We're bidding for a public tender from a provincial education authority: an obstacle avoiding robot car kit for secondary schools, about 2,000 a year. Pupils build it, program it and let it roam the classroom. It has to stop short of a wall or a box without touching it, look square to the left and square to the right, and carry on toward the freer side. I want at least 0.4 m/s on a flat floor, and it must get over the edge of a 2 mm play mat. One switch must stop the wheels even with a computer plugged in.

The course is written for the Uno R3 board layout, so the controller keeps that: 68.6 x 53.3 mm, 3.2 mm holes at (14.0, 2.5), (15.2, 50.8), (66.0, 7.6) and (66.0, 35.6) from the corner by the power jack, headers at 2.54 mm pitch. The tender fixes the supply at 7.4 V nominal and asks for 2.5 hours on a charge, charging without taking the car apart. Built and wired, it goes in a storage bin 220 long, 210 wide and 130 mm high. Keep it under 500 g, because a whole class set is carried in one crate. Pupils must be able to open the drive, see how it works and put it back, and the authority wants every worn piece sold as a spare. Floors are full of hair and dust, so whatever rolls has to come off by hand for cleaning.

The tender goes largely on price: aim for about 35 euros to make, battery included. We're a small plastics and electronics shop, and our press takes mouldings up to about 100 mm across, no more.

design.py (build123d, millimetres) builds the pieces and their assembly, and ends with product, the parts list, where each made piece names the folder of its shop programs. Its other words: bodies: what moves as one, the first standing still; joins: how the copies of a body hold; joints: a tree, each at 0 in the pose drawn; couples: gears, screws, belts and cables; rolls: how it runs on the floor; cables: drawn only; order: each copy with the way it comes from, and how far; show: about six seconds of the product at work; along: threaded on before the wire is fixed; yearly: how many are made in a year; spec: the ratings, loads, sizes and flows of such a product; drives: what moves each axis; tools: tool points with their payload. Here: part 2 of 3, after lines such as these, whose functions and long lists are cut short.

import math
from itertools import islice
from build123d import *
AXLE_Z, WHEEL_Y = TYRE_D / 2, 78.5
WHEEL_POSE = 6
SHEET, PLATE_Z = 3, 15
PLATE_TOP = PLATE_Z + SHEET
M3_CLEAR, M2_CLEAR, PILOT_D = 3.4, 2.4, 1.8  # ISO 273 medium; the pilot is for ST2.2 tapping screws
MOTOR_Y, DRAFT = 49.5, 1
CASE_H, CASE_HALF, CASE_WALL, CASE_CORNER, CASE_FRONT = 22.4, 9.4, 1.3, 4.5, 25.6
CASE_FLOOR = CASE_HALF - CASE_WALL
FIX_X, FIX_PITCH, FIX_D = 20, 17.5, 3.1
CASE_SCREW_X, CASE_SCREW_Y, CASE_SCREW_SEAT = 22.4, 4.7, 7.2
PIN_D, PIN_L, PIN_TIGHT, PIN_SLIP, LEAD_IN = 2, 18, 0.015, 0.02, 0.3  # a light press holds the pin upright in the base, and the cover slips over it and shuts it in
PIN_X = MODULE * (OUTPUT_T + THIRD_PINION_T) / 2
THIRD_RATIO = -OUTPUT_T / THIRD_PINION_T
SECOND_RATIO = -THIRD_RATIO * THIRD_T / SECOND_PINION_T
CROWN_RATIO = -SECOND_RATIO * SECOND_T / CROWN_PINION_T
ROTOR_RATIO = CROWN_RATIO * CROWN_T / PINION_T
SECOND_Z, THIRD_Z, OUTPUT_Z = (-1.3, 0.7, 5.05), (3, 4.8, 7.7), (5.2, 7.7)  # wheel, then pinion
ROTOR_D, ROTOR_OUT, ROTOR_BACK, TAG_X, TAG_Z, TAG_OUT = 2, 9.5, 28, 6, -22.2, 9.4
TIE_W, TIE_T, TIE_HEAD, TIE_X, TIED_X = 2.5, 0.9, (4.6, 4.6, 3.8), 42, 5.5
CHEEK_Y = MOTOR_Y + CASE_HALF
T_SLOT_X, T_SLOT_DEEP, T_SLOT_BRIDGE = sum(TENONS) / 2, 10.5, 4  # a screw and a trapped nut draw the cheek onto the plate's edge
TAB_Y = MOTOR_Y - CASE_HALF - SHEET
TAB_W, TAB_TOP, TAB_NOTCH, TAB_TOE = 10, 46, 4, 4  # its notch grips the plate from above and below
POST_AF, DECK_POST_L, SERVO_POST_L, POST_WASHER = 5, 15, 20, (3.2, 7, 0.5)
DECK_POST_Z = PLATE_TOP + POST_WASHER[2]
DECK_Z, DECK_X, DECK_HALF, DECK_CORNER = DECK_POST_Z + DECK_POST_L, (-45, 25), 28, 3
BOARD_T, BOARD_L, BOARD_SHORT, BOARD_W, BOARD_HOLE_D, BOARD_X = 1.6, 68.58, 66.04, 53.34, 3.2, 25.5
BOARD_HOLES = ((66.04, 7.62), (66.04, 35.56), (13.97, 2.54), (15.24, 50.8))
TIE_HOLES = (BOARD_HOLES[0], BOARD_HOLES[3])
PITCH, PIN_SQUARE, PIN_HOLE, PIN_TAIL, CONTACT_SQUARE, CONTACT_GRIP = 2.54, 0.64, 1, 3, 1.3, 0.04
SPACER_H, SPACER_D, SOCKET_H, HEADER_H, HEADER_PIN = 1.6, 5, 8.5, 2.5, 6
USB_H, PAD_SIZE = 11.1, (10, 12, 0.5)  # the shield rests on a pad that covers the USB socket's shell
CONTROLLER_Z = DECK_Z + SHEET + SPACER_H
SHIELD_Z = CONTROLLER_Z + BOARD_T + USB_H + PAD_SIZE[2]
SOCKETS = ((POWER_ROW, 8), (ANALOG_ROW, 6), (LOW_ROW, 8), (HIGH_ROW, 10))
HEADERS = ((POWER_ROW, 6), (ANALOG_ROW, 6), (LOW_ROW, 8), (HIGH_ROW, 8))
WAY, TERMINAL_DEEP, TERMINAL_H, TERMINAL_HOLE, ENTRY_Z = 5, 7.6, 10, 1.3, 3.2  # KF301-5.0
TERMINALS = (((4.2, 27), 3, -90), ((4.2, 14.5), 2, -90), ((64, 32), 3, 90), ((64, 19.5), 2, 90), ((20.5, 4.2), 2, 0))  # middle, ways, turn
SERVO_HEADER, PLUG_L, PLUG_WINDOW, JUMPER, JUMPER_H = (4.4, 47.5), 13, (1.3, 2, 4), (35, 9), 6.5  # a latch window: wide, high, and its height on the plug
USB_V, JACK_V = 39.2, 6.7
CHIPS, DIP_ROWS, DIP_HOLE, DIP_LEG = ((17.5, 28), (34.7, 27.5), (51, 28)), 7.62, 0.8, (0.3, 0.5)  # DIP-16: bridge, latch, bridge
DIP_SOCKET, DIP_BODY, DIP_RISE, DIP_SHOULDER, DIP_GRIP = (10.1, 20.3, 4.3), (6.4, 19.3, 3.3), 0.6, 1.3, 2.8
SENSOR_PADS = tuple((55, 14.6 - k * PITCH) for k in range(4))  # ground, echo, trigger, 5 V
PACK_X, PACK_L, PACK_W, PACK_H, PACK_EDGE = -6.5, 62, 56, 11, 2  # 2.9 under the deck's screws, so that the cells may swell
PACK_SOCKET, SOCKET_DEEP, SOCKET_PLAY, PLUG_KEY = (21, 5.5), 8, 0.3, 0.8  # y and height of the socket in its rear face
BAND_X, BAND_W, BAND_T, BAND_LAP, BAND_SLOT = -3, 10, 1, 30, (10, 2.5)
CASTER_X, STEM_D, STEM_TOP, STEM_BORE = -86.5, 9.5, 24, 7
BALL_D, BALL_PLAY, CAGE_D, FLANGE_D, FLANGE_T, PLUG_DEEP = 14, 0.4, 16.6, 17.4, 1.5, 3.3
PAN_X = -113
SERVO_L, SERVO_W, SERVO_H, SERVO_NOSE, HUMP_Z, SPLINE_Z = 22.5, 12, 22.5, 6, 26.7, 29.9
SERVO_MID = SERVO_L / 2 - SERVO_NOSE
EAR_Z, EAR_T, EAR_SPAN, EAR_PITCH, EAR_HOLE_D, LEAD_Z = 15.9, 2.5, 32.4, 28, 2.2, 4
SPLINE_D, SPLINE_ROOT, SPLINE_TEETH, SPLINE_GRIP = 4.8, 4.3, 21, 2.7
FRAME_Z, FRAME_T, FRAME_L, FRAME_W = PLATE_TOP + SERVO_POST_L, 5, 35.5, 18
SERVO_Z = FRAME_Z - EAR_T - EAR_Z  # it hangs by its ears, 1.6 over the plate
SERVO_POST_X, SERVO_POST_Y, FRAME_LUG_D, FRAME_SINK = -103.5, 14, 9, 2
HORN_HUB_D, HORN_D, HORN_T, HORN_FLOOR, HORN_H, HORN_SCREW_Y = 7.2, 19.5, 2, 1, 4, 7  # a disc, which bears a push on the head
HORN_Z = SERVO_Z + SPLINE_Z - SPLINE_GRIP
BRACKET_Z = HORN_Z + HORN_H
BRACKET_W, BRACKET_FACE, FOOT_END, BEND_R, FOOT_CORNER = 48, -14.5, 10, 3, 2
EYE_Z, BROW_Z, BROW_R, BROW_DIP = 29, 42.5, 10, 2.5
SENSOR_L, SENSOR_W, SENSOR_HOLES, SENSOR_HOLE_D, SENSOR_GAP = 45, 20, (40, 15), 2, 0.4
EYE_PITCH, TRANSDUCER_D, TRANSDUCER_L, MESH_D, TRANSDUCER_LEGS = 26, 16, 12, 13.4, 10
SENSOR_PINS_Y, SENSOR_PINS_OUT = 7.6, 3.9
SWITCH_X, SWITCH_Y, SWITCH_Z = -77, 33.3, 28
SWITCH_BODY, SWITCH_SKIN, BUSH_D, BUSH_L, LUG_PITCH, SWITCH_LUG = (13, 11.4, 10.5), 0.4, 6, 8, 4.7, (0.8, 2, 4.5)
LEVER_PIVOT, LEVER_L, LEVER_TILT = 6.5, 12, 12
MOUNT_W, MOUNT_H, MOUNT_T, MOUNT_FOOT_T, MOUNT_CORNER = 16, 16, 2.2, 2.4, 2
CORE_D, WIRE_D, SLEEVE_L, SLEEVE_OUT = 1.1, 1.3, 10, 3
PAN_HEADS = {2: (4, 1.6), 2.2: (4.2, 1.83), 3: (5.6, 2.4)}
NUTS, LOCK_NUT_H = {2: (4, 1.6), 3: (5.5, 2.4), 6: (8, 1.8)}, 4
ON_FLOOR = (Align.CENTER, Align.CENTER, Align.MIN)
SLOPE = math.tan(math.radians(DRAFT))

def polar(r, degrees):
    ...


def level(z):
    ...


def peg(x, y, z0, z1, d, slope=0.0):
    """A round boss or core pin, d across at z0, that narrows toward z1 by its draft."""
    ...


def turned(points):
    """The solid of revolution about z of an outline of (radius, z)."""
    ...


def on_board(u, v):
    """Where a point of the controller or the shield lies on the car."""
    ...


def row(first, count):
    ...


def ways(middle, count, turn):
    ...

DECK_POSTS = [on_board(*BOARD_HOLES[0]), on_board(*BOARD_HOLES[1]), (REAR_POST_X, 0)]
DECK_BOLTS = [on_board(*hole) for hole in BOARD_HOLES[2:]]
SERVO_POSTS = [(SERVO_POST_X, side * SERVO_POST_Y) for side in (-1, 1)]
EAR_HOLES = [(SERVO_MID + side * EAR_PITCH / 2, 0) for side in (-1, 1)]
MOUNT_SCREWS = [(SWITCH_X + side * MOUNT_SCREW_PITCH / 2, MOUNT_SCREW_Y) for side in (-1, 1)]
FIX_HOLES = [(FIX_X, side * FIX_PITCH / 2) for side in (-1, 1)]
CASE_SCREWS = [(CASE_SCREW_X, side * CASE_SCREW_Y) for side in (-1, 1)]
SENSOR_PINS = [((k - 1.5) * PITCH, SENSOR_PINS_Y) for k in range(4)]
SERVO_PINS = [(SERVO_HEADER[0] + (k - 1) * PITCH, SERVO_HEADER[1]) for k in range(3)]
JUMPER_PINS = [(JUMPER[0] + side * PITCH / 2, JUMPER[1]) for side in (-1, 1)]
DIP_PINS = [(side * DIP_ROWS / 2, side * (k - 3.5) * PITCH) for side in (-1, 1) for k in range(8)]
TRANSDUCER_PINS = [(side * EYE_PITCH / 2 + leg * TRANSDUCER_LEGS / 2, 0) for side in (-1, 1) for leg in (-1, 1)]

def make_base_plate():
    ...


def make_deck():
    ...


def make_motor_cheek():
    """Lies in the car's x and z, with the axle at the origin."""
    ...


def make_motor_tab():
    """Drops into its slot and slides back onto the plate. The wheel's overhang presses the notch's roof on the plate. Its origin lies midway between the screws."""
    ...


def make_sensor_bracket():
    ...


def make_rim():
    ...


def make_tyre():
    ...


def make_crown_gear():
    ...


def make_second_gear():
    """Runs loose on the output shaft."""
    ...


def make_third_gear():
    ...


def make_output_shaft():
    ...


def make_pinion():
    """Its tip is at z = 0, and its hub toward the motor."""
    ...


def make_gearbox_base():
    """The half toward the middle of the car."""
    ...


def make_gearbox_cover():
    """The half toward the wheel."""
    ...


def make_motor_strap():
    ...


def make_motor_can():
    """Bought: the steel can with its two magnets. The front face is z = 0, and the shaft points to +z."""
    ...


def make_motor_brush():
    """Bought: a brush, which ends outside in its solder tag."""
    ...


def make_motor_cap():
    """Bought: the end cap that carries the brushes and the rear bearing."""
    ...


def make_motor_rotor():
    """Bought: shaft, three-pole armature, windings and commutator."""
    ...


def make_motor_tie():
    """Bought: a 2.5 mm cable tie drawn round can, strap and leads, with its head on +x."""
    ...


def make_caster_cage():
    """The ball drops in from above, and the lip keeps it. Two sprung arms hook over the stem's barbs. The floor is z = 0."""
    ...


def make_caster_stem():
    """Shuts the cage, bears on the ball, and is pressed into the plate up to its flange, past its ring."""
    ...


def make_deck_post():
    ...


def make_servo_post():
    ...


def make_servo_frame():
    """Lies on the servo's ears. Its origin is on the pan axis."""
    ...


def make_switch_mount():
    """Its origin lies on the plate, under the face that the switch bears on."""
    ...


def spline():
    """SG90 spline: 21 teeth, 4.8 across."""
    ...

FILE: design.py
def make_servo_case():
    """Bought: lid, body and gear cover."""
    with BuildPart() as case:
        with BuildSketch():
            with Locations((SERVO_MID, 0)):
                RectangleRounded(SERVO_L, SERVO_W, 0.8)
        extrude(amount=SERVO_H)
        with BuildSketch(level(LEAD_Z + 1.8), level(EAR_Z + EAR_T + 1)):  # the two seams
            with Locations((SERVO_MID, 0)):
                Rectangle(SERVO_L + 1, SERVO_W + 1)
                RectangleRounded(SERVO_L - 0.4, SERVO_W - 0.4, 0.6, mode=Mode.SUBTRACT)
        extrude(amount=0.25, mode=Mode.SUBTRACT)
        with BuildSketch(level(EAR_Z)):
            with Locations((SERVO_MID, 0)):
                RectangleRounded(EAR_SPAN, SERVO_W, 0.8)
            with Locations(*EAR_HOLES):
                Circle(EAR_HOLE_D / 2, mode=Mode.SUBTRACT)
            with Locations(*[(SERVO_MID + side * EAR_SPAN / 2, 0) for side in (-1, 1)]):
                Rectangle(EAR_SPAN - EAR_PITCH, 1.2, mode=Mode.SUBTRACT)
        extrude(amount=EAR_T)
        with BuildSketch(level(SERVO_H)):
            Circle(SERVO_W / 2 - 0.2)
            with Locations((SERVO_W / 2 - 1, 0)):
                SlotOverall(8, 5.5)
        extrude(amount=HUMP_Z - SERVO_H)
        with Locations((-SERVO_NOSE, 0, LEAD_Z)):  # grommet of the lead
            Box(2, 3, 4.6)
        add([peg(SERVO_MID + x * (SERVO_L / 2 - 1.8), y * (SERVO_W / 2 - 1.8), 0, 0.6, 2.2) for x in (-1, 1) for y in (-1, 1)], mode=Mode.SUBTRACT)
        add([peg(0, 0, SERVO_H - 0.1, HUMP_Z - 1, 9.8), peg(0, 0, SERVO_H - 3.1, HUMP_Z, SPLINE_D + 0.1)], mode=Mode.SUBTRACT)
    return case.part


def make_servo_output():
    """Bought: the output gear with its spline."""
    teeth = level(HUMP_Z) * spline()
    with BuildPart() as output:
        add([peg(0, 0, SERVO_H - 3, HUMP_Z, SPLINE_D), peg(0, 0, SERVO_H, HUMP_Z - 1.1, 9.4)])
        extrude(teeth, SPLINE_Z - HUMP_Z)
        add(peg(0, 0, SPLINE_Z, SPLINE_Z - 5.5, 2), mode=Mode.SUBTRACT)
    return output.part


def make_servo_horn():
    teeth, under = spline(), HORN_H - HORN_T
    with BuildPart() as horn:
        with BuildSketch(level(under)):
            Circle(HORN_D / 2)
            with PolarLocations(HORN_SCREW_Y, 4):
                Circle(M2_CLEAR / 2, mode=Mode.SUBTRACT)
        extrude(amount=HORN_T)
        add(peg(0, 0, HORN_H, 0, HORN_HUB_D, SLOPE))
        extrude(teeth, SPLINE_GRIP, mode=Mode.SUBTRACT)
        add(peg(0, 0, 0, 0.4, SPLINE_D + 0.3, 1.2), mode=Mode.SUBTRACT)
        with Locations((0, 0, HORN_H)):
            CounterBoreHole(M2_CLEAR / 2 - 0.1, 2.3, HORN_H - SPLINE_GRIP - HORN_FLOOR)
    return horn.part


def make_sensor_board():
    with BuildPart() as board:
        with BuildSketch():
            Rectangle(SENSOR_L, SENSOR_W)
            with GridLocations(*SENSOR_HOLES, 2, 2):
                Circle(SENSOR_HOLE_D / 2, mode=Mode.SUBTRACT)
            with Locations(*SENSOR_PINS, *TRANSDUCER_PINS):
                Circle(PIN_HOLE / 2, mode=Mode.SUBTRACT)
        extrude(amount=BOARD_T)
    return board.part


def make_transducer():
    """Bought: the aluminium can, which looks toward -z, and its two legs."""
    r = TRANSDUCER_D / 2
    with BuildPart() as can:
        add(turned([(0, 0), (r, 0), (r, 0.5 - TRANSDUCER_L), (r - 0.5, -TRANSDUCER_L), (MESH_D / 2, -TRANSDUCER_L), (MESH_D / 2, 0.9 - TRANSDUCER_L), (r - 1.8, 0.9 - TRANSDUCER_L), (r - 1.8, -4), (0, -4)]))
        add([peg(side * TRANSDUCER_LEGS / 2, 0, 0, BOARD_T + 1, 0.8) for side in (-1, 1)])
    return can.part


def make_transducer_mesh():
    """Bought: the gauze in the can's mouth."""
    with BuildPart() as mesh:
        add(peg(0, 0, 0.9 - TRANSDUCER_L, 0.4 - TRANSDUCER_L, MESH_D))
    return mesh.part


def make_bent_pin():
    """Bought: a pin of the sensor's header, bent toward +y. The board's face is z = 0."""
    with BuildPart() as pin:
        with Locations((0, 0, -PIN_TAIL)):
            Box(PIN_SQUARE, PIN_SQUARE, PIN_TAIL + SENSOR_PINS_OUT + PIN_SQUARE / 2, align=ON_FLOOR)
        with Locations((0, 0, SENSOR_PINS_OUT)):
            Box(PIN_SQUARE, HEADER_PIN + 0.5, PIN_SQUARE, align=(Align.CENTER, Align.MIN, Align.CENTER))
    return pin.part


# ---------------------------------------------------------------- boards and their connectors


def uno_outline():
    """Arduino Uno R3."""
    return [(0, 0), (BOARD_SHORT, 0), (BOARD_SHORT, 2.54), (BOARD_L, 5.08), (BOARD_L, 37.85), (BOARD_SHORT, 40.39), (BOARD_SHORT, 51.82), (64.52, BOARD_W), (0, BOARD_W)]


def uno_board(holes, pins, terminals=(), chips=()):
    outline = uno_outline()
    with BuildPart() as board:
        with BuildSketch():
            Polygon(*outline, align=None)
            for points, d in ((holes, BOARD_HOLE_D), (pins, PIN_HOLE), (terminals, TERMINAL_HOLE), (chips, DIP_HOLE)):
                if points:
                    with Locations(*points):
                        Circle(d / 2, mode=Mode.SUBTRACT)
        extrude(amount=BOARD_T)
    return board.part


def make_controller():
    return uno_board(BOARD_HOLES, [p for first, count in SOCKETS for p in row(first, count)])


def make_motor_shield():
    pins = [p for first, count in HEADERS for p in row(first, count)] + SERVO_PINS + JUMPER_PINS + list(SENSOR_PADS)
    return uno_board(TIE_HOLES, pins, [p for block in TERMINALS for p in ways(*block)], [(u + x, v + y) for u, v in CHIPS for x, y in DIP_PINS])


def make_chip_socket():
    """Bought: an open frame with sixteen contacts and their tails."""
    with BuildPart() as socket:
        Box(*DIP_SOCKET, align=ON_FLOOR)
        with GridLocations(1, DIP_SOCKET[1] / 2 - 1, 1, 2):
            Box(DIP_ROWS - 3, DIP_SOCKET[1] / 2 - 3, 3 * DIP_SOCKET[2], mode=Mode.SUBTRACT)
        with Locations(*[(x, y, -PIN_TAIL) for x, y in DIP_PINS]):
            Box(*DIP_LEG, PIN_TAIL, align=ON_FLOOR)
        with Locations(*[(x, y, DIP_SOCKET[2] - DIP_GRIP - 0.3) for x, y in DIP_PINS]):
            Box(*(side - CONTACT_GRIP for side in DIP_LEG), DIP_SOCKET[2], align=ON_FLOOR, mode=Mode.SUBTRACT)
    return socket.part


def make_chip_legs():
    """Bought: a chip's lead frame. The socket's top is z = 0."""
    shoulder = DIP_RISE + DIP_BODY[2] / 2
    with BuildPart() as legs:
        with BuildSketch(level(shoulder)):
            Rectangle(2, 7 * PITCH)
            with GridLocations(1, PITCH, 1, 8):
                Rectangle(DIP_ROWS + DIP_LEG[0], DIP_SHOULDER)
        extrude(amount=DIP_LEG[0])
        with Locations(*DIP_PINS):
            Box(DIP_LEG[0], DIP_SHOULDER, shoulder, align=ON_FLOOR)
            Box(*DIP_LEG, DIP_GRIP, align=(Align.CENTER, Align.CENTER, Align.MAX))
    return legs.part


def make_chip():
    """Bought: the package, with its notch at pin 1."""
    legs = make_chip_legs()
    with BuildPart() as chip:
        with Locations((0, 0, DIP_RISE)):
            Box(*DIP_BODY, align=ON_FLOOR)
        chamfer(chip.edges().group_by(Axis.Z)[-1], 0.25)
        add(peg(0, DIP_BODY[1] / 2, DIP_RISE + DIP_BODY[2], DIP_RISE + DIP_BODY[2] - 0.8, 2), mode=Mode.SUBTRACT)
        add(legs, mode=Mode.SUBTRACT)
    return chip.part


def housing(count, height, bore, bore_from=0.0):
    """Bought: a strip of plastic at 2.54 pitch along x, with square bores from bore_from up."""
    with BuildPart() as strip:
        Box(count * PITCH, PITCH, height, align=ON_FLOOR)
        with Locations((0, 0, bore_from)), GridLocations(PITCH, 1, count, 1):
            Box(bore, bore, height, align=ON_FLOOR, mode=Mode.SUBTRACT)
    return strip.part


def make_socket_strip(count):
    body = housing(count, SOCKET_H, PIN_SQUARE - CONTACT_GRIP, SOCKET_H - HEADER_PIN - 0.5)
    with BuildPart() as strip:
        add(body)
        with Locations((0, 0, -PIN_TAIL)), GridLocations(PITCH, 1, count, 1):
            Box(PIN_SQUARE, PIN_SQUARE, PIN_TAIL, align=ON_FLOOR)
    return strip.part


def make_pin_header(count):
    return housing(count, HEADER_H, PIN_SQUARE)


def make_header_pin():
    """Bought: a square pin. The board's face is z = 0."""
    with BuildPart() as pin:
        with Locations((0, 0, -PIN_TAIL)):
            Box(PIN_SQUARE, PIN_SQUARE, PIN_TAIL + HEADER_H + HEADER_PIN, align=ON_FLOOR)
        chamfer(pin.edges().group_by(Axis.Z)[-1], 0.15)
    return pin.part


def make_plug(count):
    """Bought: the housing, with a window on -y for each contact's latch."""
    body = housing(count, PLUG_L, CONTACT_SQUARE)
    with BuildPart() as plug:
        add(body)
        with Locations((0, -PITCH / 2, PLUG_WINDOW[2])), GridLocations(PITCH, 1, count, 1):
            Box(PLUG_WINDOW[0], PITCH, PLUG_WINDOW[1], mode=Mode.SUBTRACT)
    return plug.part


def make_plug_contact():
    """Bought: the socket that is crimped onto a core."""
    with BuildPart() as contact:
        Box(CONTACT_SQUARE, CONTACT_SQUARE, PLUG_L, align=ON_FLOOR)
        Box(PIN_SQUARE - CONTACT_GRIP, PIN_SQUARE - CONTACT_GRIP, HEADER_PIN + 0.5, align=ON_FLOOR, mode=Mode.SUBTRACT)
    return contact.part


def make_battery_plug():
    """Bought: two ways, with a key on +y."""
    body = make_plug(2)
    with BuildPart() as plug:
        add(body)
        with Locations((0, PITCH / 2, 0)):
            Box(2 * PLUG_KEY, PLUG_KEY, PLUG_L, align=(Align.CENTER, Align.MIN, Align.MIN))
    return plug.part


def make_shield_pad():
    with BuildPart() as pad:
        Box(*PAD_SIZE, align=(Align.CENTER, Align.CENTER, Align.MAX))
    return pad.part


def make_jumper():
    return housing(2, JUMPER_H, PIN_SQUARE - CONTACT_GRIP)


def make_terminal_clamp():
    """Bought: cage, screw and solder pin of one way."""
    with BuildPart() as clamp:
        with Locations((0, 0, 1)):
            Box(3.4, 4.4, 5, align=ON_FLOOR)
        with Locations((0, -1, ENTRY_Z)):
            Box(2.4, 4.4, 2.6, mode=Mode.SUBTRACT)
        add([peg(0, 0, 1, -PIN_TAIL - 0.4, 1), peg(0, 0, 6, TERMINAL_H - 1.2, 3.3)])
        with Locations((0, 0, TERMINAL_H - 1.2)):
            Box(3.4, 0.6, 1.4, rotation=(0, 0, 30), mode=Mode.SUBTRACT)
    return clamp.part


def make_terminal_block(count):
    """Bought: the housing of a screw terminal, which takes its wires from -y."""
    half = TERMINAL_DEEP / 2
    with BuildPart() as block:
        with BuildSketch(Plane.YZ):
            Polygon((-half, 0), (half, 0), (half, 6), (half - 1.2, TERMINAL_H), (1.2 - half, TERMINAL_H), (-half, 6.5), align=None)
        extrude(amount=count * WAY / 2 - 0.05, both=True)
        with GridLocations(WAY, 1, count, 1):
            Cylinder(0.5, 4, mode=Mode.SUBTRACT)
            with Locations((0, -1, 1)):
                Box(3.4, 6.4, 5, align=ON_FLOOR, mode=Mode.SUBTRACT)
            with Locations((0, 0, 6)):
                Cylinder(1.75, TERMINAL_H, align=ON_FLOOR, mode=Mode.SUBTRACT)
    return block.part


LOOP = (9, 6)


def make_lead_tie():
    """Bought: a cable tie through a hole of the shield, at the origin, and round its edge toward +x."""
    with BuildPart() as tie:
        with BuildSketch(Plane.XZ):
            with Locations((LOOP[0] / 2 - 0.4, BOARD_T / 2 + 0.6)):
                RectangleRounded(LOOP[0] + 0.8, LOOP[1] + 2 * TIE_T, 2.6)
                RectangleRounded(LOOP[0] + 0.8 - 2 * TIE_T, LOOP[1], 2.6 - TIE_T, mode=Mode.SUBTRACT)
        extrude(amount=TIE_W / 2, both=True)
        with BuildSketch(Plane.XZ):
            with Locations((LOOP[0] / 2 - 0.4, BOARD_T / 2 + 0.6 - LOOP[1] / 2 - TIE_HEAD[2] / 2)):
                RectangleRounded(TIE_HEAD[0], TIE_HEAD[2], 1)
        extrude(amount=TIE_HEAD[1] / 2, both=True)
    return tie.part


# ---------------------------------------------------------------- battery and switch

PACK_PORT = Plane((PACK_L / 2 - SOCKET_DEEP, *PACK_SOCKET), x_dir=(0, 0, 1), z_dir=(1, 0, 0))


def make_battery_pack():
    """Bought: two flat cells and their protection board in a stiff black jacket, with a keyed socket for the car's lead or the charger's."""
    with BuildPart() as pack:
        with BuildSketch():
            RectangleRounded(PACK_L, PACK_W, PACK_EDGE + 0.5)
        extrude(amount=PACK_H)
        fillet(pack.edges().filter_by(Plane.XY), PACK_EDGE)
        with BuildSketch(PACK_PORT):
            Rectangle(2 * PITCH + SOCKET_PLAY, PITCH + SOCKET_PLAY)
            with Locations((0, PITCH / 2)):
                Rectangle(2 * PLUG_KEY + SOCKET_PLAY, 2 * PLUG_KEY + SOCKET_PLAY)
        extrude(amount=SOCKET_DEEP, mode=Mode.SUBTRACT)
        with BuildSketch(PACK_PORT):
            with GridLocations(PITCH, 1, 2, 1):
                Rectangle(PIN_SQUARE - CONTACT_GRIP, PIN_SQUARE - CONTACT_GRIP)
        extrude(amount=-PIN_TAIL, mode=Mode.SUBTRACT)
    return pack.part


def make_battery_pin():
    """Bought with the pack: a pole of its socket."""
    with BuildPart() as pin:
        with Locations((0, 0, -PIN_TAIL)):
            Box(PIN_SQUARE, PIN_SQUARE, PIN_TAIL + HEADER_PIN, align=ON_FLOOR)
    return pin.part


def make_battery_band():
    """Bought: hook-and-loop tape over the pack and through the plate, lapped beneath. The plate's underside is z = 0."""
    with BuildPart() as band:
        with BuildSketch(Plane.YZ) as loop:
            with Locations((0, -BAND_T)):
                Rectangle(PACK_W + 2 * BAND_T, SHEET + PACK_H + 2 * BAND_T, align=(Align.CENTER, Align.MIN))
            fillet(loop.vertices().group_by(Axis.Y)[-1], PACK_EDGE + BAND_T)
            fillet(loop.vertices().group_by(Axis.Y)[0], BAND_T)
            Rectangle(PACK_W, SHEET + PACK_H - PACK_EDGE, align=(Align.CENTER, Align.MIN), mode=Mode.SUBTRACT)
            with Locations((0, SHEET + PACK_H - PACK_EDGE)):
                SlotOverall(PACK_W, 2 * PACK_EDGE, mode=Mode.SUBTRACT)
            with Locations((0, -BAND_T)):
                Rectangle(BAND_LAP, BAND_T, align=(Align.CENTER, Align.MAX))
        extrude(amount=BAND_W / 2, both=True)
    return band.part


SWITCH_LUGS = [(x * LUG_PITCH, y * LUG_PITCH / 2) for x in (-1, 0, 1) for y in (-1, 1)]


def make_switch_body():
    """Bought: the moulded body."""
    w, h, deep = SWITCH_BODY
    with BuildPart() as body:
        with BuildSketch(level(-SWITCH_SKIN)):
            RectangleRounded(w, h - 2 * SWITCH_SKIN, 0.6)
        extrude(amount=SWITCH_SKIN - deep)
    return body.part


def make_switch_frame():
    """Bought: the steel cover with the threaded bush."""
    w, h, deep = SWITCH_BODY
    with BuildPart() as frame:
        with Locations((0, 0, -deep / 2)):
            Box(w - 1.2, h, deep / 2, align=ON_FLOOR)
            Box(w, h - 2 * SWITCH_SKIN, deep / 2 - SWITCH_SKIN, align=ON_FLOOR, mode=Mode.SUBTRACT)
        add(peg(0, 0, 0, BUSH_L, BUSH_D))
        add(turned([(0, LEVER_PIVOT - 2), (2, LEVER_PIVOT - 2), (2, LEVER_PIVOT + 0.6), (1.85, LEVER_PIVOT + 0.9), (1.85, BUSH_L), (0, BUSH_L)]), mode=Mode.SUBTRACT)
    return frame.part


def make_switch_lug():
    with BuildPart() as lug:
        Box(*SWITCH_LUG, align=(Align.CENTER, Align.CENTER, Align.MAX))
    return lug.part


def make_lug_sleeve():
    """Bought: heat-shrink tube over a lug and its lead."""
    with BuildPart() as sleeve:
        add(turned([(WIRE_D / 2, -SLEEVE_OUT), (WIRE_D / 2 + 0.4, -SLEEVE_OUT), (1.5, -0.5), (1.5, SWITCH_LUG[2] - 0.3), (0, SWITCH_LUG[2] - 0.3), (0, 0), (WIRE_D / 2, 0)]))
        Box(SWITCH_LUG[0] - CONTACT_GRIP, SWITCH_LUG[1] - CONTACT_GRIP, SWITCH_LUG[2], align=ON_FLOOR, mode=Mode.SUBTRACT)
    return sleeve.part


def make_lead_sleeve():
    """Bought: heat-shrink tube round a pair of leads."""
    with BuildPart() as sleeve:
        with BuildSketch():
            SlotCenterToCenter(WIRE_D + 0.2, WIRE_D + 0.9, rotation=90)
            SlotCenterToCenter(WIRE_D + 0.2, WIRE_D + 0.1, rotation=90, mode=Mode.SUBTRACT)
        extrude(amount=SLEEVE_L / 2, both=True)
    return sleeve.part


def make_switch_lever():
    """Bought: the bat, with its pivot at the origin."""
    with BuildPart() as lever:
        Sphere(1.95)
        add(turned([(0, 0), (1.1, 0), (1.5, LEVER_L - 0.6), (1, LEVER_L), (0, LEVER_L)]))
    return lever.part


# ---------------------------------------------------------------- standard parts


def make_pan_screw(d, length, tapping=False):
    across, high = PAN_HEADS[d]
    tip = [(0.2, -length), (d / 2, 0.8 * d - length)] if tapping else [(0.38 * d, -length), (d / 2, 0.12 * d - length)]
    with BuildPart() as screw:
        add(turned([(0, -length), *tip, (d / 2, 0), (across / 2, 0), (across / 2, 0.45 * high), (0.43 * across, 0.8 * high), (0.29 * across, high), (0, high)]))
        with BuildSketch(level(high)):
            Rectangle(0.52 * across, 0.13 * across)
            Rectangle(0.13 * across, 0.52 * across)
        extrude(amount=-0.6 * high, mode=Mode.SUBTRACT)
    return screw.part


def make_nut(d):
    flats, high = NUTS[d]
    with BuildPart() as nut:
        with BuildSketch():
            RegularPolygon(flats / 2, 6, major_radius=False)
        extrude(amount=high)
        add(turned([(d / 2, 0), (flats / 2 - 0.02, 0), (0.6 * flats, 0.07 * flats), (0.6 * flats, high - 0.07 * flats), (flats / 2 - 0.02, high), (d / 2, high)]), mode=Mode.INTERSECT)
    return nut.part


def make_lock_nut():
    """ISO 10511 M3."""
    hexagon, high = make_nut(3), NUTS[3][1]
    with BuildPart() as nut:
        add(hexagon)
        add(turned([(1.5, high), (2.6, high), (2.6, LOCK_NUT_H - 0.4), (2.2, LOCK_NUT_H), (1.5, LOCK_NUT_H)]))
    return nut.part


def make_washer(bore, outside, thick):
    return turned([(bore / 2, 0), (outside / 2, 0), (outside / 2, thick), (bore / 2, thick)])


def make_gear_pin():
    r = PIN_D / 2
    return turned([(0, 0), (r - 0.2, 0), (r, 0.2), (r, PIN_L - 0.2), (r - 0.2, PIN_L), (0, PIN_L)])


def make_ball():
    with BuildPart() as ball:
        Sphere(BALL_D / 2)
    return ball.part


# ---------------------------------------------------------------- places

SIDES = {"left": -1, "right": 1}
FLIP = Rot(180, 0, 0)
GEARBOXES = [Plane((0, side * MOTOR_Y, AXLE_Z), x_dir=(-1, 0, 0), z_dir=(0, side, 0)).location for side in SIDES.values()]
MOTORS = [box * Plane((CASE_FRONT, 0, 0), x_dir=(0, -1, 0), z_dir=(-1, 0, 0)).location for box in GEARBOXES]
ROTORS = [motor * Rot(0, 0, -WHEEL_POSE * ROTOR_RATIO) for motor in MOTORS]
WHEELS = [box * Location((0, 0, WHEEL_Y - MOTOR_Y), (0, 0, WHEEL_POSE)) for box in GEARBOXES]
T_SLOTS = [Plane((T_SLOT_X, side * CHEEK_Y, PLATE_Z + SHEET / 2), x_dir=(-1, 0, 0), z_dir=(0, side, 0)).location for side in SIDES.values()]
CONTROLLER = Location((*on_board(0, 0), CONTROLLER_Z), (0, 0, 180))
SHIELD = Location((*on_board(0, 0), SHIELD_Z), (0, 0, 180))
SENSOR = Plane((PAN_X + BRACKET_FACE + SHEET + SENSOR_GAP, 0, BRACKET_Z + EYE_Z), x_dir=(0, 1, 0), z_dir=(1, 0, 0)).location
SENSOR_PLUG = SENSOR * Location((0, SENSOR_PINS_Y + 0.5, BOARD_T + SENSOR_PINS_OUT), (-90, 0, 0))
SERVO_PLUG = SHIELD * Pos(*SERVO_HEADER, BOARD_T + HEADER_H)
CHIP_SEATS = [SHIELD * Pos(u, v, BOARD_T + DIP_SOCKET[2]) for u, v in CHIPS]
SWITCH = Plane((SWITCH_X, SWITCH_Y, SWITCH_Z), x_dir=(-1, 0, 0), z_dir=(0, 1, 0)).location
LUG_ENDS = [SWITCH * Pos(*SWITCH_LUGS[k], -SWITCH_BODY[2] - SWITCH_LUG[2]) for k in (4, 2)]
SLEEVES = [  # two on the switch's leads, and one on the right motor's
    Plane((-63, -1, 29.5), x_dir=(0.45, 1, 0), z_dir=(-1, 0.45, -0.55)).location,
    Plane((-31, 31, 53), x_dir=(0, 1, 0), z_dir=(-1, 0, 0)).location,
    Plane((21, 28.6, 46), x_dir=(0, -1, 0), z_dir=(1, 0, 0)).location,
]
PACK = Pos(PACK_X, 0, PLATE_TOP)
BATTERY_PLUG = PACK * PACK_PORT.location


def upright(x, y, z):
    """A sheet that stands in the car's x and z, from y toward +y."""
    return Location((x, y + SHEET, z), (90, 0, 0))


def strips(board, rows, count, z, flip=Rot(0, 0, 0)):
    return [board * Pos(first[0] - (n - 1) * PITCH / 2, first[1], z) * flip for first, n in rows if n == count]


def blocks(count):
    return [SHIELD * Location((*middle, BOARD_T), (0, 0, turn)) for middle, n, turn in TERMINALS if n == count]


def copies(piece, places):
    return [place * piece for place in places]


if __name__ == "__main__":
    m3_10, m3_nut = make_pan_screw(3, 10), make_lock_nut()
    assembly = Compound(children=[
        Pos(0, 0, PLATE_Z) * make_base_plate(),  # Base plate-1
        Pos(0, 0, DECK_Z) * make_deck(),  # Deck-1
        *copies(make_motor_cheek(), [upright(0, y, AXLE_Z) for y in (-CHEEK_Y - SHEET, CHEEK_Y)]),  # Motor cheek
        *copies(make_motor_tab(), [upright(-FIX_X, y, AXLE_Z) for y in (-TAB_Y - SHEET, TAB_Y)]),  # Motor tab
        *copies(make_rim(), WHEELS),  # Rim
        *copies(make_tyre(), WHEELS),  # Tyre
        *copies(make_gearbox_base(), GEARBOXES),  # Gearbox base
        *copies(make_gearbox_cover(), GEARBOXES),  # Gearbox cover
        *copies(make_output_shaft(), [box * Rot(0, 0, WHEEL_POSE) for box in GEARBOXES]),  # Output shaft
        *copies(make_third_gear(), [box * Location((PIN_X, 0, 0), (0, 0, WHEEL_POSE * THIRD_RATIO)) for box in GEARBOXES]),  # Third gear
        *copies(make_second_gear(), [box * Rot(0, 0, WHEEL_POSE * SECOND_RATIO) for box in GEARBOXES]),  # Second gear
        *copies(make_crown_gear(), [box * Location((PIN_X, 0, 0), (0, 0, WHEEL_POSE * CROWN_RATIO)) for box in GEARBOXES]),  # Crown gear
        *copies(make_gear_pin(), [box * Pos(PIN_X, 0, -CASE_FLOOR) for box in GEARBOXES]),  # Gear pin
        *copies(make_pinion(), [rotor * Pos(0, 0, ROTOR_OUT) for rotor in ROTORS]),  # Pinion
        *copies(make_motor_rotor(), ROTORS),  # Motor rotor
        *copies(make_motor_can(), MOTORS),  # Motor can
        *copies(make_motor_cap(), MOTORS),  # Motor cap
        *copies(make_motor_brush(), [motor * turn for motor in MOTORS for turn in (Pos(0, 0, 0), Pos(0, 0, 2 * TAG_Z) * Rot(0, 180, 0))]),  # Motor brush
        *copies(make_motor_strap(), GEARBOXES),  # Motor strap
        *copies(make_motor_tie(), [Plane((-TIE_X, side * MOTOR_Y, AXLE_Z), x_dir=(0, 0, 1), z_dir=(side, 0, 0)).location for side in SIDES.values()]),  # Motor tie
        *copies(make_pan_screw(2.2, 13, True), [box * Pos(x, y, CASE_SCREW_SEAT) for box in GEARBOXES for x, y in CASE_SCREWS]),  # Case screw
        *copies(make_pan_screw(3, 30), [box * Pos(x, y, CASE_HALF + SHEET) for box in GEARBOXES for x, y in FIX_HOLES]),  # Motor screw
        *copies(m3_nut, [box * Pos(x, y, -CASE_HALF - SHEET) * FLIP for box in GEARBOXES for x, y in FIX_HOLES]),  # Motor nut
        *copies(make_pan_screw(3, 12), [slot * Pos(0, 0, SHEET) for slot in T_SLOTS]),  # Cheek screw
        *copies(m3_nut, [slot * Pos(0, 0, -T_SLOT_BRIDGE) * Rot(180, 0, 90) for slot in T_SLOTS]),  # Cheek nut
        Pos(CASTER_X, 0, 0) * make_caster_cage(),  # Caster cage-1
        Pos(CASTER_X, 0, 0) * make_caster_stem(),  # Caster stem-1
        Pos(CASTER_X, 0, BALL_D / 2) * make_ball(),  # Caster ball-1
        *copies(make_washer(*POST_WASHER), [Pos(x, y, PLATE_TOP) for x, y in DECK_POSTS]),  # Post washer
        *copies(make_deck_post(), [Location((x, y, DECK_POST_Z), (0, 0, 30)) for x, y in DECK_POSTS]),  # Deck post
        *copies(make_servo_post(), [Pos(x, y, PLATE_TOP) for x, y in SERVO_POSTS]),  # Servo post
        *copies(m3_10, [Pos(x, y, PLATE_Z) * FLIP for x, y in DECK_POSTS + SERVO_POSTS]),  # Post screw
        *copies(m3_10, [Pos(*DECK_POSTS[2], DECK_Z + SHEET)] + [Pos(x, y, FRAME_Z + FRAME_T - FRAME_SINK) for x, y in SERVO_POSTS]),  # Top screw
        PACK * make_battery_pack(),  # Battery pack-1
        *copies(make_battery_pin(), [BATTERY_PLUG * Pos(side * PITCH / 2, 0, 0) for side in (-1, 1)]),  # Battery pin
        BATTERY_PLUG * make_battery_plug(),  # Battery plug-1
        Pos(BAND_X, 0, PLATE_Z) * make_battery_band(),  # Battery band-1
        CONTROLLER * make_controller(),  # Controller-1
        *copies(make_washer(BOARD_HOLE_D, SPACER_D, SPACER_H), [CONTROLLER * Pos(u, v, -SPACER_H) for u, v in BOARD_HOLES]),  # Board spacer
        *copies(make_pan_screw(3, 12), [CONTROLLER * Pos(u, v, BOARD_T) for u, v in BOARD_HOLES[:2]]),  # Board screw
        *copies(make_pan_screw(2, 12), [Pos(x, y, DECK_Z) * FLIP for x, y in DECK_BOLTS]),  # Deck screw
        *copies(make_nut(2), [CONTROLLER * Location((u, v, BOARD_T), (0, 0, 30)) for u, v in BOARD_HOLES[2:]]),  # Deck nut
        *copies(make_socket_strip(6), strips(CONTROLLER, SOCKETS, 6, BOARD_T)),  # Socket strip 6
        *copies(make_socket_strip(8), strips(CONTROLLER, SOCKETS, 8, BOARD_T)),  # Socket strip 8
        *copies(make_socket_strip(10), strips(CONTROLLER, SOCKETS, 10, BOARD_T)),  # Socket strip 10
        SHIELD * make_motor_shield(),  # Motor shield-1
        SHIELD * Pos(PAD_SIZE[0] / 2 + 0.4, USB_V, 0) * make_shield_pad(),  # Shield pad-1
        *copies(make_pin_header(6), strips(SHIELD, HEADERS, 6, 0, FLIP)),  # Pin header 6
        *copies(make_pin_header(8), strips(SHIELD, HEADERS, 8, 0, FLIP)),  # Pin header 8
        *copies(make_chip_socket(), [SHIELD * Pos(u, v, BOARD_T) for u, v in CHIPS]),  # Chip socket
        *copies(make_chip(), CHIP_SEATS[::2]),  # Bridge chip
        *copies(make_chip_legs(), CHIP_SEATS[::2]),  # Bridge legs
        CHIP_SEATS[1] * make_chip(),  # Latch chip-1
        CHIP_SEATS[1] * make_chip_legs(),  # Latch legs-1
        SHIELD * Pos(*SERVO_HEADER, BOARD_T) * make_pin_header(3),  # Servo header-1
        SERVO_PLUG * make_plug(3),  # Servo plug-1
        SHIELD * Pos(*JUMPER, BOARD_T) * make_pin_header(2),  # Jumper header-1
        SHIELD * Pos(*JUMPER, BOARD_T + HEADER_H) * make_jumper(),  # Power jumper-1
        *copies(make_header_pin(), [SHIELD * Pos(u, v, 0) * FLIP for first, n in HEADERS for u, v in row(first, n)] + [SHIELD * Pos(u, v, BOARD_T) for u, v in SERVO_PINS + JUMPER_PINS]),  # Header pin
        *copies(make_terminal_block(2), blocks(2)),  # Terminal block 2
        *copies(make_terminal_block(3), blocks(3)),  # Terminal block 3
        *copies(make_terminal_clamp(), [SHIELD * Location((*at, BOARD_T), (0, 0, block[2])) for block in TERMINALS for at in ways(*block)]),  # Terminal clamp
        *copies(make_lead_tie(), [SHIELD * Location((*at, 0), (0, 0, turn)) for at, turn in zip(TIE_HOLES, (0, 90))]),  # Lead tie
        Pos(SWITCH_X, SWITCH_Y, PLATE_TOP) * make_switch_mount(),  # Switch mount-1
        *copies(m3_10, [Pos(x, y, PLATE_TOP + MOUNT_FOOT_T) for x, y in MOUNT_SCREWS]),  # Mount screw
        *copies(m3_nut, [Pos(x, y, PLATE_Z) * FLIP for x, y in MOUNT_SCREWS]),  # Mount nut
        SWITCH * make_switch_body(),  # Switch body-1
        SWITCH * make_switch_frame(),  # Switch frame-1
        *copies(make_switch_lug(), [SWITCH * Pos(x, y, -SWITCH_BODY[2]) for x, y in SWITCH_LUGS]),  # Switch lug
        *copies(make_lug_sleeve(), LUG_ENDS),  # Lug sleeve
        *copies(make_lead_sleeve(), SLEEVES),  # Lead sleeve
        SWITCH * Location((0, 0, LEVER_PIVOT), (0, LEVER_TILT, 0)) * make_switch_lever(),  # Switch lever-1
        SWITCH * Pos(0, 0, MOUNT_T) * make_washer(BUSH_D + 0.2, 10.5, 0.5),  # Switch washer-1
        SWITCH * Pos(0, 0, MOUNT_T + 0.5) * make_nut(6),  # Switch nut-1
        Pos(PAN_X, 0, FRAME_Z) * make_servo_frame(),  # Servo frame-1
        Pos(PAN_X, 0, SERVO_Z) * make_servo_case(),  # Servo case-1
        Pos(PAN_X, 0, SERVO_Z) * make_servo_output(),  # Servo output-1
        *copies(make_pan_screw(2.2, 6.5, True), [Pos(PAN_X + x, y, SERVO_Z + EAR_Z) * FLIP for x, y in EAR_HOLES]),  # Ear screw
        Pos(PAN_X, 0, HORN_Z) * make_servo_horn(),  # Servo horn-1
        Pos(PAN_X, 0, HORN_Z + SPLINE_GRIP + HORN_FLOOR) * make_pan_screw(2, 5),  # Horn screw-1
        Pos(PAN_X, 0, BRACKET_Z) * make_sensor_bracket(),  # Sensor bracket-1
        *copies(make_pan_screw(2.2, 6.5, True), [Pos(PAN_X, side * HORN_SCREW_Y, BRACKET_Z - HORN_T) * FLIP for side in (-1, 1)]),  # Bracket screw
        SENSOR * make_sensor_board(),  # Sensor board-1
        *copies(make_transducer(), [SENSOR * Pos(side * EYE_PITCH / 2, 0, 0) for side in (-1, 1)]),  # Transducer
        *copies(make_transducer_mesh(), [SENSOR * Pos(side * EYE_PITCH / 2, 0, 0) for side in (-1, 1)]),  # Transducer mesh

        SENSOR * Pos(0, SENSOR_PINS_Y, BOARD_T) * make_pin_header(4),  # Sensor header-1
        *copies(make_bent_pin(), [SENSOR * Pos(x, y, BOARD_T) for x, y in SENSOR_PINS]),  # Bent pin
        SENSOR_PLUG * make_plug(4),  # Sensor plug-1
        *copies(make_plug_contact(), [plug * Pos((k - (n - 1) / 2) * PITCH, 0, 0) for plug, n in ((SERVO_PLUG, 3), (SENSOR_PLUG, 4), (BATTERY_PLUG, 2)) for k in range(n)]),  # Plug contact
    ])


# ---------------------------------------------------------------- product


def names(piece, *numbers):
    return [f"{piece}-{n}" for n in numbers]


def count(piece, n):
    return names(piece, *range(1, n + 1))


def point(place, x=0, y=0, z=0):
    return [round(v, 2) for v in (place * Pos(x, y, z)).position]


def made(name, material, finish, **more):
    return {name: {"folder": name.lower().replace(" ", "_"), "material": material, "finish": finish, **more}}


def bought(name, what, finish=None, material=None, grams=None, **more):
    given = {"bought": what, "finish": finish, "material": material, "grams": grams, **more}
    return {name: {key: value for key, value in given.items() if value is not None}}


def thread(male, d, pitch, z0, z1):
    return [{"male": male, "d": d, "pitch": pitch, "from": [0, 0, z0], "to": [0, 0, z1]}]


MOTOR, SERVO = "brushed DC motor 130 with knurled shaft end, 6 V, 0.15 A, 1.2 A stalled, 9600 rpm", "micro servo SG90 5 V 0.6 A, 180 degrees"
TOGGLE, BATTERY = "toggle switch MTS-202 125 V 6 A", "lithium-ion battery pack 2S 7.4 V 2000 mAh with protection circuit (4 A), balancer and thermistor"
TERMINAL, TRANSDUCER = "screw terminal KF301-5.0 300 V 16 A", "ultrasonic transducer 16 mm 40 kHz"
BRIDGE, LATCH = "dual H-bridge L293D, DIP-16, 0.6 A a channel, 1.2 A peak", "shift register 74HC595, DIP-16"
HEADER, BENT_HEADER, PLUG = "pin header 2.54, 3 A, snapped to length", "pin header 1 x 4, 2.54, right angle", "crimp socket plug 2.54, 3 A"
YELLOW, BRIGHT, WHITE, BLACK = "#e3de24 plastic", "#e6e030 plastic", "white plastic", "black plastic"

pieces = {
    **made("Base plate", "PETG", YELLOW),
    **made("Deck", "PETG", "#dcc82a plastic"),
    **made("Motor cheek", "PETG", "clear"),
    **made("Motor tab", "PETG", "clear"),
    **made("Sensor bracket", "PETG", "#e8c224 plastic"),
    **made("Rim", "ABS", "#d2cf2c plastic"),
    **made("Tyre", "rubber NR", "black rubber"),
    **made("Gearbox base", "ABS", BRIGHT),
    **made("Gearbox cover", "ABS", BRIGHT),
    **made("Output shaft", "PA6", WHITE),
    **made("Third gear", "acetal (POM)", WHITE),
    **made("Second gear", "PA6", WHITE),
    **made("Crown gear", "acetal (POM)", WHITE),
    **made("Pinion", "PA6", WHITE),
    **made("Motor strap", "PP", "clear", flexible=True),
    **made("Caster cage", "PP", "#e9e7da plastic"),
    **made("Caster stem", "PP", "#e9e7da plastic"),
    **made("Servo frame", "PETG", WHITE),
    **made("Switch mount", "PETG", WHITE),
    **made("Servo horn", "PA6", WHITE),
    **made("Controller", "FR4", "#1c3568 plastic"),
    **made("Motor shield", "FR4", "#1c3568 plastic"),
    **made("Sensor board", "FR4", "#1c3568 plastic"),
    **bought("Motor can", MOTOR, "zinc steel", "steel", 9.5),
    **bought("Motor cap", MOTOR, BLACK, "PA6", 1.2),
    **bought("Motor brush", MOTOR, "copper", "phosphor bronze"),
    **bought("Motor rotor", MOTOR, "steel", "steel", 6),
    **bought("Servo case", SERVO, "#2a3480 plastic", "ABS", 8.5),
    **bought("Servo output", SERVO, WHITE, "acetal (POM)", 0.5, threads=thread(False, 2, 0.4, SPLINE_Z, SPLINE_Z - 5.5)),
    **bought("Switch body", TOGGLE, BLACK, "bakelite", 2),
    **bought("Switch frame", TOGGLE, "chrome", "brass", 1.8, threads=thread(True, BUSH_D, 0.75, 0, BUSH_L)),
    **bought("Switch lug", TOGGLE, "zinc steel", "brass"),
    **bought("Switch lever", TOGGLE, "chrome", "brass", 0.7),
    **bought("Switch washer", "lock washer 6.2 x 10.5 x 0.5", "zinc steel", "steel", 0.2),
    **bought("Switch nut", "panel nut M6x0.75, 8 across flats", "chrome", "brass", 0.4, threads=thread(False, BUSH_D, 0.75, 0, NUTS[6][1])),
    **bought("Battery pack", BATTERY, BLACK, "ABS", 82),
    **bought("Battery pin", BATTERY, "zinc steel", "brass"),
    **bought("Battery band", "hook-and-loop strap 10 x 180", "black rubber", "fabric", 1),
    **bought("Transducer", TRANSDUCER, "aluminium", "aluminium", 1.9),
    **bought("Transducer mesh", TRANSDUCER, "#2c2c32 plastic", "fabric", 0.1),
    **bought("Sensor header", BENT_HEADER, BLACK, "PBT-GF30"),
    **bought("Bent pin", BENT_HEADER, "zinc steel", "brass"),
    **bought("Servo header", HEADER, BLACK, "PBT-GF30"),
    **bought("Jumper header", HEADER, BLACK, "PBT-GF30"),
    **bought("Pin header 6", HEADER, BLACK, "PBT-GF30"),
    **bought("Pin header 8", HEADER, BLACK, "PBT-GF30"),
    **bought("Header pin", HEADER, "zinc steel", "brass"),
    **bought("Power jumper", "jumper link 2.54, 3 A", "#e2c23a plastic", "PA6"),
    **bought("Sensor plug", PLUG, BLACK, "PA6"),
    **bought("Servo plug", PLUG, BLACK, "PA6"),
    **bought("Battery plug", PLUG, BLACK, "PA6"),
    **bought("Plug contact", PLUG, "zinc steel", "brass", 0.08),
    **{name: piece for n in (6, 8, 10) for name, piece in bought(f"Socket strip {n}", f"socket strip 1 x {n}, 2.54, 3 A", BLACK, "PBT-GF30", n / 12).items()},
    **{name: piece for n in (2, 3) for name, piece in bought(f"Terminal block {n}", TERMINAL, "#3f6cd0 plastic", "PA6", n * 0.3).items()},
    **bought("Chip socket", "IC socket DIP-16, 7.62", BLACK, "PBT-GF30", 0.7),
    **bought("Bridge chip", BRIDGE, "#26262a plastic", "bakelite", 0.7),
    **bought("Bridge legs", BRIDGE, "zinc steel", "brass", 0.3),
    **bought("Latch chip", LATCH, "#26262a plastic", "bakelite", 0.7),
    **bought("Latch legs", LATCH, "zinc steel", "brass", 0.3),
    **bought("Terminal clamp", TERMINAL, "zinc steel", "brass", 0.5),
    **bought("Motor tie", "cable tie 2.5 x 100", "#ecebe4 plastic", "PA6", 0.3, flexible=True),
    **bought("Lead tie", "cable tie 2.5 x 60", "#ecebe4 plastic", "PA6", 0.15, flexible=True),
    **bought("Lug sleeve", "heat-shrink tube 2.4 x 7", BLACK, "HDPE", flexible=True),
    **bought("Lead sleeve", "heat-shrink tube 4 x 10", BLACK, "HDPE", flexible=True),
    **bought("Shield pad", "self-adhesive insulating pad 10 x 12 x 0.5", BLACK, "PC"),
    **bought("Board spacer", "nylon spacer 3.2 x 5 x 1.6", WHITE, "PA6", 0.03),
    **bought("Deck post", f"hexagon standoff M3 x {DECK_POST_L}, female both ends", "brass", "brass", threads=thread(False, 3, 0.5, 0, DECK_POST_L)),
    **bought("Servo post", f"hexagon standoff M3 x {SERVO_POST_L}, female both ends", "brass", "brass", threads=thread(False, 3, 0.5, 0, SERVO_POST_L)),
    **bought("Post washer", "ISO7089 M3"),
    **bought("Gear pin", "ISO2338 2x18"),
    **bought("Caster ball", f"BALL {BALL_D}"),
    **bought("Case screw", "TAPPING 2.2x13"),
    **bought("Bracket screw", "TAPPING 2.2x6.5", "blackened steel"),
    **bought("Motor screw", "ISO7045 M3x30"),
    **bought("Cheek screw", "ISO7045 M3x12"),
    **bought("Post screw", "ISO7045 M3x10"),
    **bought("Top screw", "ISO7045 M3x10"),
    **bought("Mount screw", "ISO7045 M3x10"),
    **bought("Board screw", "ISO7045 M3x12"),
    **bought("Deck screw", "ISO7045 M2x12"),
    **bought("Ear screw", "TAPPING 2.2x6.5"),
    **bought("Horn screw", "ISO7045 M2x5"),
    **bought("Motor nut", "ISO10511 M3"),
    **bought("Cheek nut", "ISO10511 M3"),
    **bought("Mount nut", "ISO10511 M3"),
    **bought("Deck nut", "ISO4032 M2"),
}

UP, DOWN, AHEAD, BACK, LEFT, RIGHT = [0, 0, 1], [0, 0, -1], [-1, 0, 0], [1, 0, 0], [0, -1, 0], [0, 1, 0]
bodies = {"chassis": ["Base plate-1"]}
joints, couples, drives, joins, drive_steps, wheel_steps = [], [], [], [], [], []


def put(what, way, travel=30):
    return {"put": [what] if isinstance(what, str) else what, "from": way, "travel": travel}


for n, (name, side) in enumerate(SIDES.items(), 1):
    out, inward, pair, box = [0, side, 0], [0, -side, 0], (2 * n - 1, 2 * n), GEARBOXES[n - 1]
    shafts = {  # body: its copies, where its axis is, and its direction
        f"{name} wheel": ([f"Output shaft-{n}", f"Rim-{n}", f"Tyre-{n}"], point(box), out),
        f"{name} third gear": ([f"Third gear-{n}"], point(box, PIN_X, 0, THIRD_Z[1]), out),
        f"{name} second gear": ([f"Second gear-{n}"], point(box), out),
        f"{name} crown gear": ([f"Crown gear-{n}"], point(box, PIN_X), out),
        f"{name} rotor": ([f"Motor rotor-{n}", f"Pinion-{n}"], point(box, CASE_FRONT), AHEAD),
    }
    for body, (members, at, axis) in shafts.items():
        bodies[body] = members
        joints.append({"name": body, "type": "hinge", "on": "chassis", "moves": body, "at": at, "axis": axis})
    couples += [
        {"follows": f"{name} third gear", "drive": f"{name} wheel", "ratio": THIRD_RATIO, "between": [f"Third gear-{n}", f"Output shaft-{n}"]},
        {"follows": f"{name} second gear", "drive": f"{name} third gear", "ratio": SECOND_RATIO / THIRD_RATIO, "between": [f"Second gear-{n}", f"Third gear-{n}"]},
        {"follows": f"{name} crown gear", "drive": f"{name} second gear", "ratio": CROWN_RATIO / SECOND_RATIO, "between": [f"Crown gear-{n}", f"Second gear-{n}"]},
        {"follows": f"{name} rotor", "drive": f"{name} crown gear", "ratio": ROTOR_RATIO / CROWN_RATIO, "between": [f"Pinion-{n}", f"Crown gear-{n}"]},
    ]
    drives.append({"joint": f"{name} wheel", "by": [f"Motor can-{n}", f"Motor rotor-{n}"], "rated": 0.03, "peak": 0.078, "speed": 1200, "brake": False})
    joins += [
        [f"Pinion-{n}", f"Motor rotor-{n}", "press"],  # on a knurl of 2.15 over its crests, which is drawn plain
        [f"Gear pin-{n}", f"Gearbox base-{n}", "press"],
        [f"Rim-{n}", f"Output shaft-{n}", "press"],  # a push fit on crush ribs; the flats drive it
        [f"Tyre-{n}", f"Rim-{n}", "press"],  # stretched on, and drawn unstretched
        [f"Motor strap-{n}", f"Gearbox base-{n}", "snap"], [f"Motor strap-{n}", f"Gearbox cover-{n}", "snap"], [f"Motor tie-{n}", f"Motor can-{n}", "tie"],
    ]
    drive_steps += [
        {"group": f"{name} motor", "steps": [{"put": [f"Motor can-{n}", f"Motor cap-{n}", f"Motor rotor-{n}", *names("Motor brush", *pair)]}, put(f"Pinion-{n}", BACK, 12)]},
        {"group": f"{name} gearbox", "steps": [
            {"put": [f"Gearbox base-{n}"]}, put(f"Gear pin-{n}", out), put(f"Crown gear-{n}", out), put(f"Second gear-{n}", out), put(f"@{name} motor", out),
            put(f"Third gear-{n}", out), put(f"Output shaft-{n}", out, 40), put(f"Gearbox cover-{n}", out), put(names("Case screw", *pair), out)]},
        {"group": f"{name} gearmotor", "steps": [{"put": [f"@{name} gearbox"]}, put(f"Motor strap-{n}", AHEAD), {"put": [f"Motor tie-{n}"], "in_place": "tied"}]},
        {"put": [f"Motor tab-{n}"], "path": [[-TAB_NOTCH, 0, 0], [0, 0, 20]]}, put(f"@{name} gearmotor", out, 40), put(f"Motor cheek-{n}", out),
        put(f"Cheek nut-{n}", DOWN, 10), put(f"Cheek screw-{n}", out, 20), put(names("Motor screw", *pair), out, 40), put(names("Motor nut", *pair), inward, 10),
    ]
    wheel_steps += [{"group": f"{name} tyred wheel", "steps": [{"put": [f"Rim-{n}"]}, put(f"Tyre-{n}", out, 35)]}, put(f"@{name} tyred wheel", out)]

bodies["head"] = ["Servo output-1", "Servo horn-1", "Horn screw-1", "Sensor bracket-1", *count("Bracket screw", 2), "Sensor board-1", *count("Transducer", 2), *count("Transducer mesh", 2),
                  "Sensor header-1", *count("Bent pin", 4), "Sensor plug-1", *names("Plug contact", 4, 5, 6, 7)]
bodies["caster ball"], bodies["switch lever"] = ["Caster ball-1"], ["Switch lever-1"]
joints += [
    {"name": "pan", "type": "hinge", "on": "chassis", "moves": "head", "at": [PAN_X, 0, SERVO_Z + HUMP_Z], "axis": UP, "range": [-90, 90]},
    {"name": "caster", "type": "ball", "on": "chassis", "moves": "caster ball", "at": [CASTER_X, 0, BALL_D / 2], "axis": UP, "slack": True},
    {"name": "power", "type": "hinge", "on": "chassis", "moves": "switch lever", "at": point(SWITCH, z=LEVER_PIVOT), "axis": UP, "range": [-2 * LEVER_TILT, 0], "holds_by": ["Switch lever-1", "Switch frame-1"]},  # off as drawn; its own spring holds it at each end
]
drives.append({"joint": "pan", "by": ["Servo case-1", "Servo output-1"], "rated": 0.04, "peak": 0.13, "speed": 500, "brake": False})

socket_strips = ["Socket strip 8-1", "Socket strip 6-1", "Socket strip 8-2", "Socket strip 10-1"]
pins, clamps = iter(count("Header pin", 33)), iter(count("Terminal clamp", 12))
headers = [[name, *islice(pins, n)] for name, n in (("Pin header 6-1", 6), ("Pin header 6-2", 6), ("Pin header 8-1", 8), ("Pin header 8-2", 8), ("Servo header-1", 3), ("Jumper header-1", 2))]
terminals = [[f"Terminal block {n}-{k}", *islice(clamps, n)] for n, k in ((3, 1), (2, 1), (3, 2), (2, 2), (2, 3))]
chips = [["Bridge chip-1", "Bridge legs-1"], ["Latch chip-1", "Latch legs-1"], ["Bridge chip-2", "Bridge legs-2"]]
sensor_header = ["Sensor header-1", *count("Bent pin", 4)]
servo_plug, sensor_plug = ["Servo plug-1", *count("Plug contact", 3)], ["Sensor plug-1", *names("Plug contact", 4, 5, 6, 7)]
joins += [
    ["Caster stem-1", "Base plate-1", "press"], ["Caster cage-1", "Caster stem-1", "snap"],
    ["Lug sleeve-1", "Switch lug-5", "press"], ["Lug sleeve-2", "Switch lug-3", "press"],  # shrunk on by heat
    ["Battery band-1", "Battery pack-1", "tie"],  # closed by its hooks and loops
    *[[pin, "Battery pack-1", "press"] for pin in count("Battery pin", 2)],
    ["Shield pad-1", "Motor shield-1", "glue"],
    *[[can, "Sensor bracket-1", "glue"] for can in count("Transducer", 2)],
    *[[part, "Motor shield-1", "solder"] for part in (*count("Header pin", 33), *count("Terminal clamp", 12))],
    *[[part, "Sensor board-1", "solder"] for part in (*sensor_header[1:], *count("Transducer", 2))],
    # The sockets are soldered by their metal tails, which are drawn in one with the plastic
    *[[strip, "Controller-1", "solder"] for strip in socket_strips],
    *[[socket, "Motor shield-1", "solder"] for socket in count("Chip socket", 3)],
    # These are sprung contacts, which unplug by hand
    *[[legs, socket, "press"] for (_, legs), socket in zip(chips, count("Chip socket", 3))],
    *[[pin, socket, "press"] for header, socket in zip(headers, socket_strips) for pin in header[1:]],
    *[[contact, pin, "press"] for contact, pin in zip(count("Plug contact", 9), headers[4][1:] + sensor_header[1:] + count("Battery pin", 2))],
    *[["Power jumper-1", pin, "press"] for pin in headers[5][1:]],
    *[[tie, "Motor shield-1", "tie"] for tie in count("Lead tie", 2)],
]

along_lever = [*polar(2 * LEVER_L, 90 + LEVER_TILT), 0]
order = [
    {"put": ["Base plate-1"]},
    {"group": "caster", "steps": [{"put": ["Caster cage-1"]}, put("Caster ball-1", UP), put("Caster stem-1", UP)]}, put("@caster", DOWN),
    *drive_steps,
    put(count("Post washer", 3), UP, 10), put(count("Deck post", 3) + count("Servo post", 2), UP, 40), put(count("Post screw", 5), DOWN, 15),
    # The pack is laid between the posts and strapped down while it is open from above. It is charged in place.
    put(["Battery pack-1", *count("Battery pin", 2)], UP, 40), {"put": ["Battery band-1"], "in_place": "threaded"},
    {"group": "switch", "steps": [
        {"put": ["Switch mount-1"]},
        {"put": ["Switch body-1", "Switch frame-1", "Switch lever-1", *count("Switch lug", 6)], "path": [[0, -BUSH_L - 0.5, 0], [-v for v in along_lever]]},
        *[{"put": [part], "path": [[0, BUSH_L - MOUNT_T, 0], along_lever]} for part in ("Switch washer-1", "Switch nut-1")],
        put(count("Lug sleeve", 2), LEFT, 10)]},
    put("@switch", UP), put(count("Mount screw", 2), UP), put(count("Mount nut", 2), DOWN, 10),
    {"group": "controller", "steps": [{"put": ["Controller-1"]}, put(socket_strips, UP, 15)]},
    {"group": "deck", "steps": [{"put": ["Deck-1"]}, put(count("Board spacer", 4), UP, 15), put("@controller", UP), put(count("Deck nut", 2), UP, 15), put(count("Deck screw", 2), DOWN, 20)]},
    put("@deck", UP), put([*count("Board screw", 2), "Top screw-1"], UP),
    {"group": "shield", "steps": [
        {"put": ["Motor shield-1"]}, put("Shield pad-1", DOWN, 10), *[put(header, DOWN, 15) for header in headers[:4]], put(count("Chip socket", 3), UP, 15),
        *[put(unit, UP, 20) for unit in (*headers[4:], *terminals, *chips, "Power jumper-1")]]},
    put("@shield", UP),
    {"group": "servo", "steps": [{"put": ["Servo case-1", "Servo output-1"]}, put("Servo frame-1", UP), {"put": count("Ear screw", 2), "path": [[0, 0, -7], [0, FRAME_W, 0]]}]},
    put("@servo", UP), put(names("Top screw", 2, 3), UP),
    {"group": "bracket", "steps": [{"put": ["Sensor bracket-1"]}, put("Servo horn-1", DOWN, 15), put(count("Bracket screw", 2), DOWN, 15)]}, put("@bracket", UP, 15), put("Horn screw-1", UP, 50),
    {"group": "sensor", "steps": [{"put": ["Sensor board-1"]}, *[put([f"Transducer-{n}", f"Transducer mesh-{n}"], AHEAD, 15) for n in (1, 2)], put(sensor_header, BACK, 15)]}, put("@sensor", BACK, 20),
    put(sensor_plug, UP, 20), put(servo_plug, UP, 20), put(["Battery plug-1", *names("Plug contact", 8, 9)], BACK, 20), {"put": count("Lead sleeve", 3), "in_place": "threaded"}, {"put": count("Lead tie", 2), "in_place": "tied"},
    *wheel_steps,
]

RED, BROWN, ORANGE, GREEN, BLUE, PURPLE, GREY = "#b3362c plastic", "#6e3524 plastic", "#d9702a plastic", "#2f8f55 plastic", "#3c5f9c plastic", "#6c4f8c plastic", "#7a7a80 plastic"


def lead(finish, d, first, route, last, on_head=0):
    """A wire along route, that leaves its first point along first and comes to its last along last."""
    points = [Vector(*p) for p in route]
    headings = [Vector(*first), *[(b - a).normalized() + (c - b).normalized() for a, b, c in zip(points, points[1:], points[2:])], Vector(*last)]
    return {"d": d, "finish": finish, "through": [["head" if k < on_head else "chassis", [round(v, 2) for v in p], [round(v, 3) for v in h.normalized()]] for k, (p, h) in enumerate(zip(points, headings))]}


def beside(route, by):
    """The points of a route of (point, direction across), moved aside."""
    return [tuple(Vector(*p) + Vector(*across).normalized() * by) for p, across in route]


def sleeved(sleeve, *stations):
    """Points of a route along a sleeve's axis."""
    return [(point(sleeve, z=z), (sleeve * Pos(0, 1, 0)).position - sleeve.position) for z in stations]


def clamp(block, way):
    return point(SHIELD, *ways(*TERMINALS[block])[way], BOARD_T + ENTRY_Z)


def ahead_of(p, way, by):
    return [a + by * b for a, b in zip(p, way)]


LEFT_TIE, FRONT_TIE = point(SHIELD, *TIE_HOLES[1], BOARD_T - 0.2), point(SHIELD, *TIE_HOLES[0], BOARD_T - 0.2)
GROMMET, U_TURN = (PAN_X - SERVO_NOSE - 1, 0, SERVO_Z + LEAD_Z), 4.5
MINUS, PLUS = (point(BATTERY_PLUG, side * PITCH / 2, 0, PLUG_L) for side in (-1, 1))
WIRE_HALF, CORE_PITCH = WIRE_D / 2 + 0.1, CORE_D + 0.15
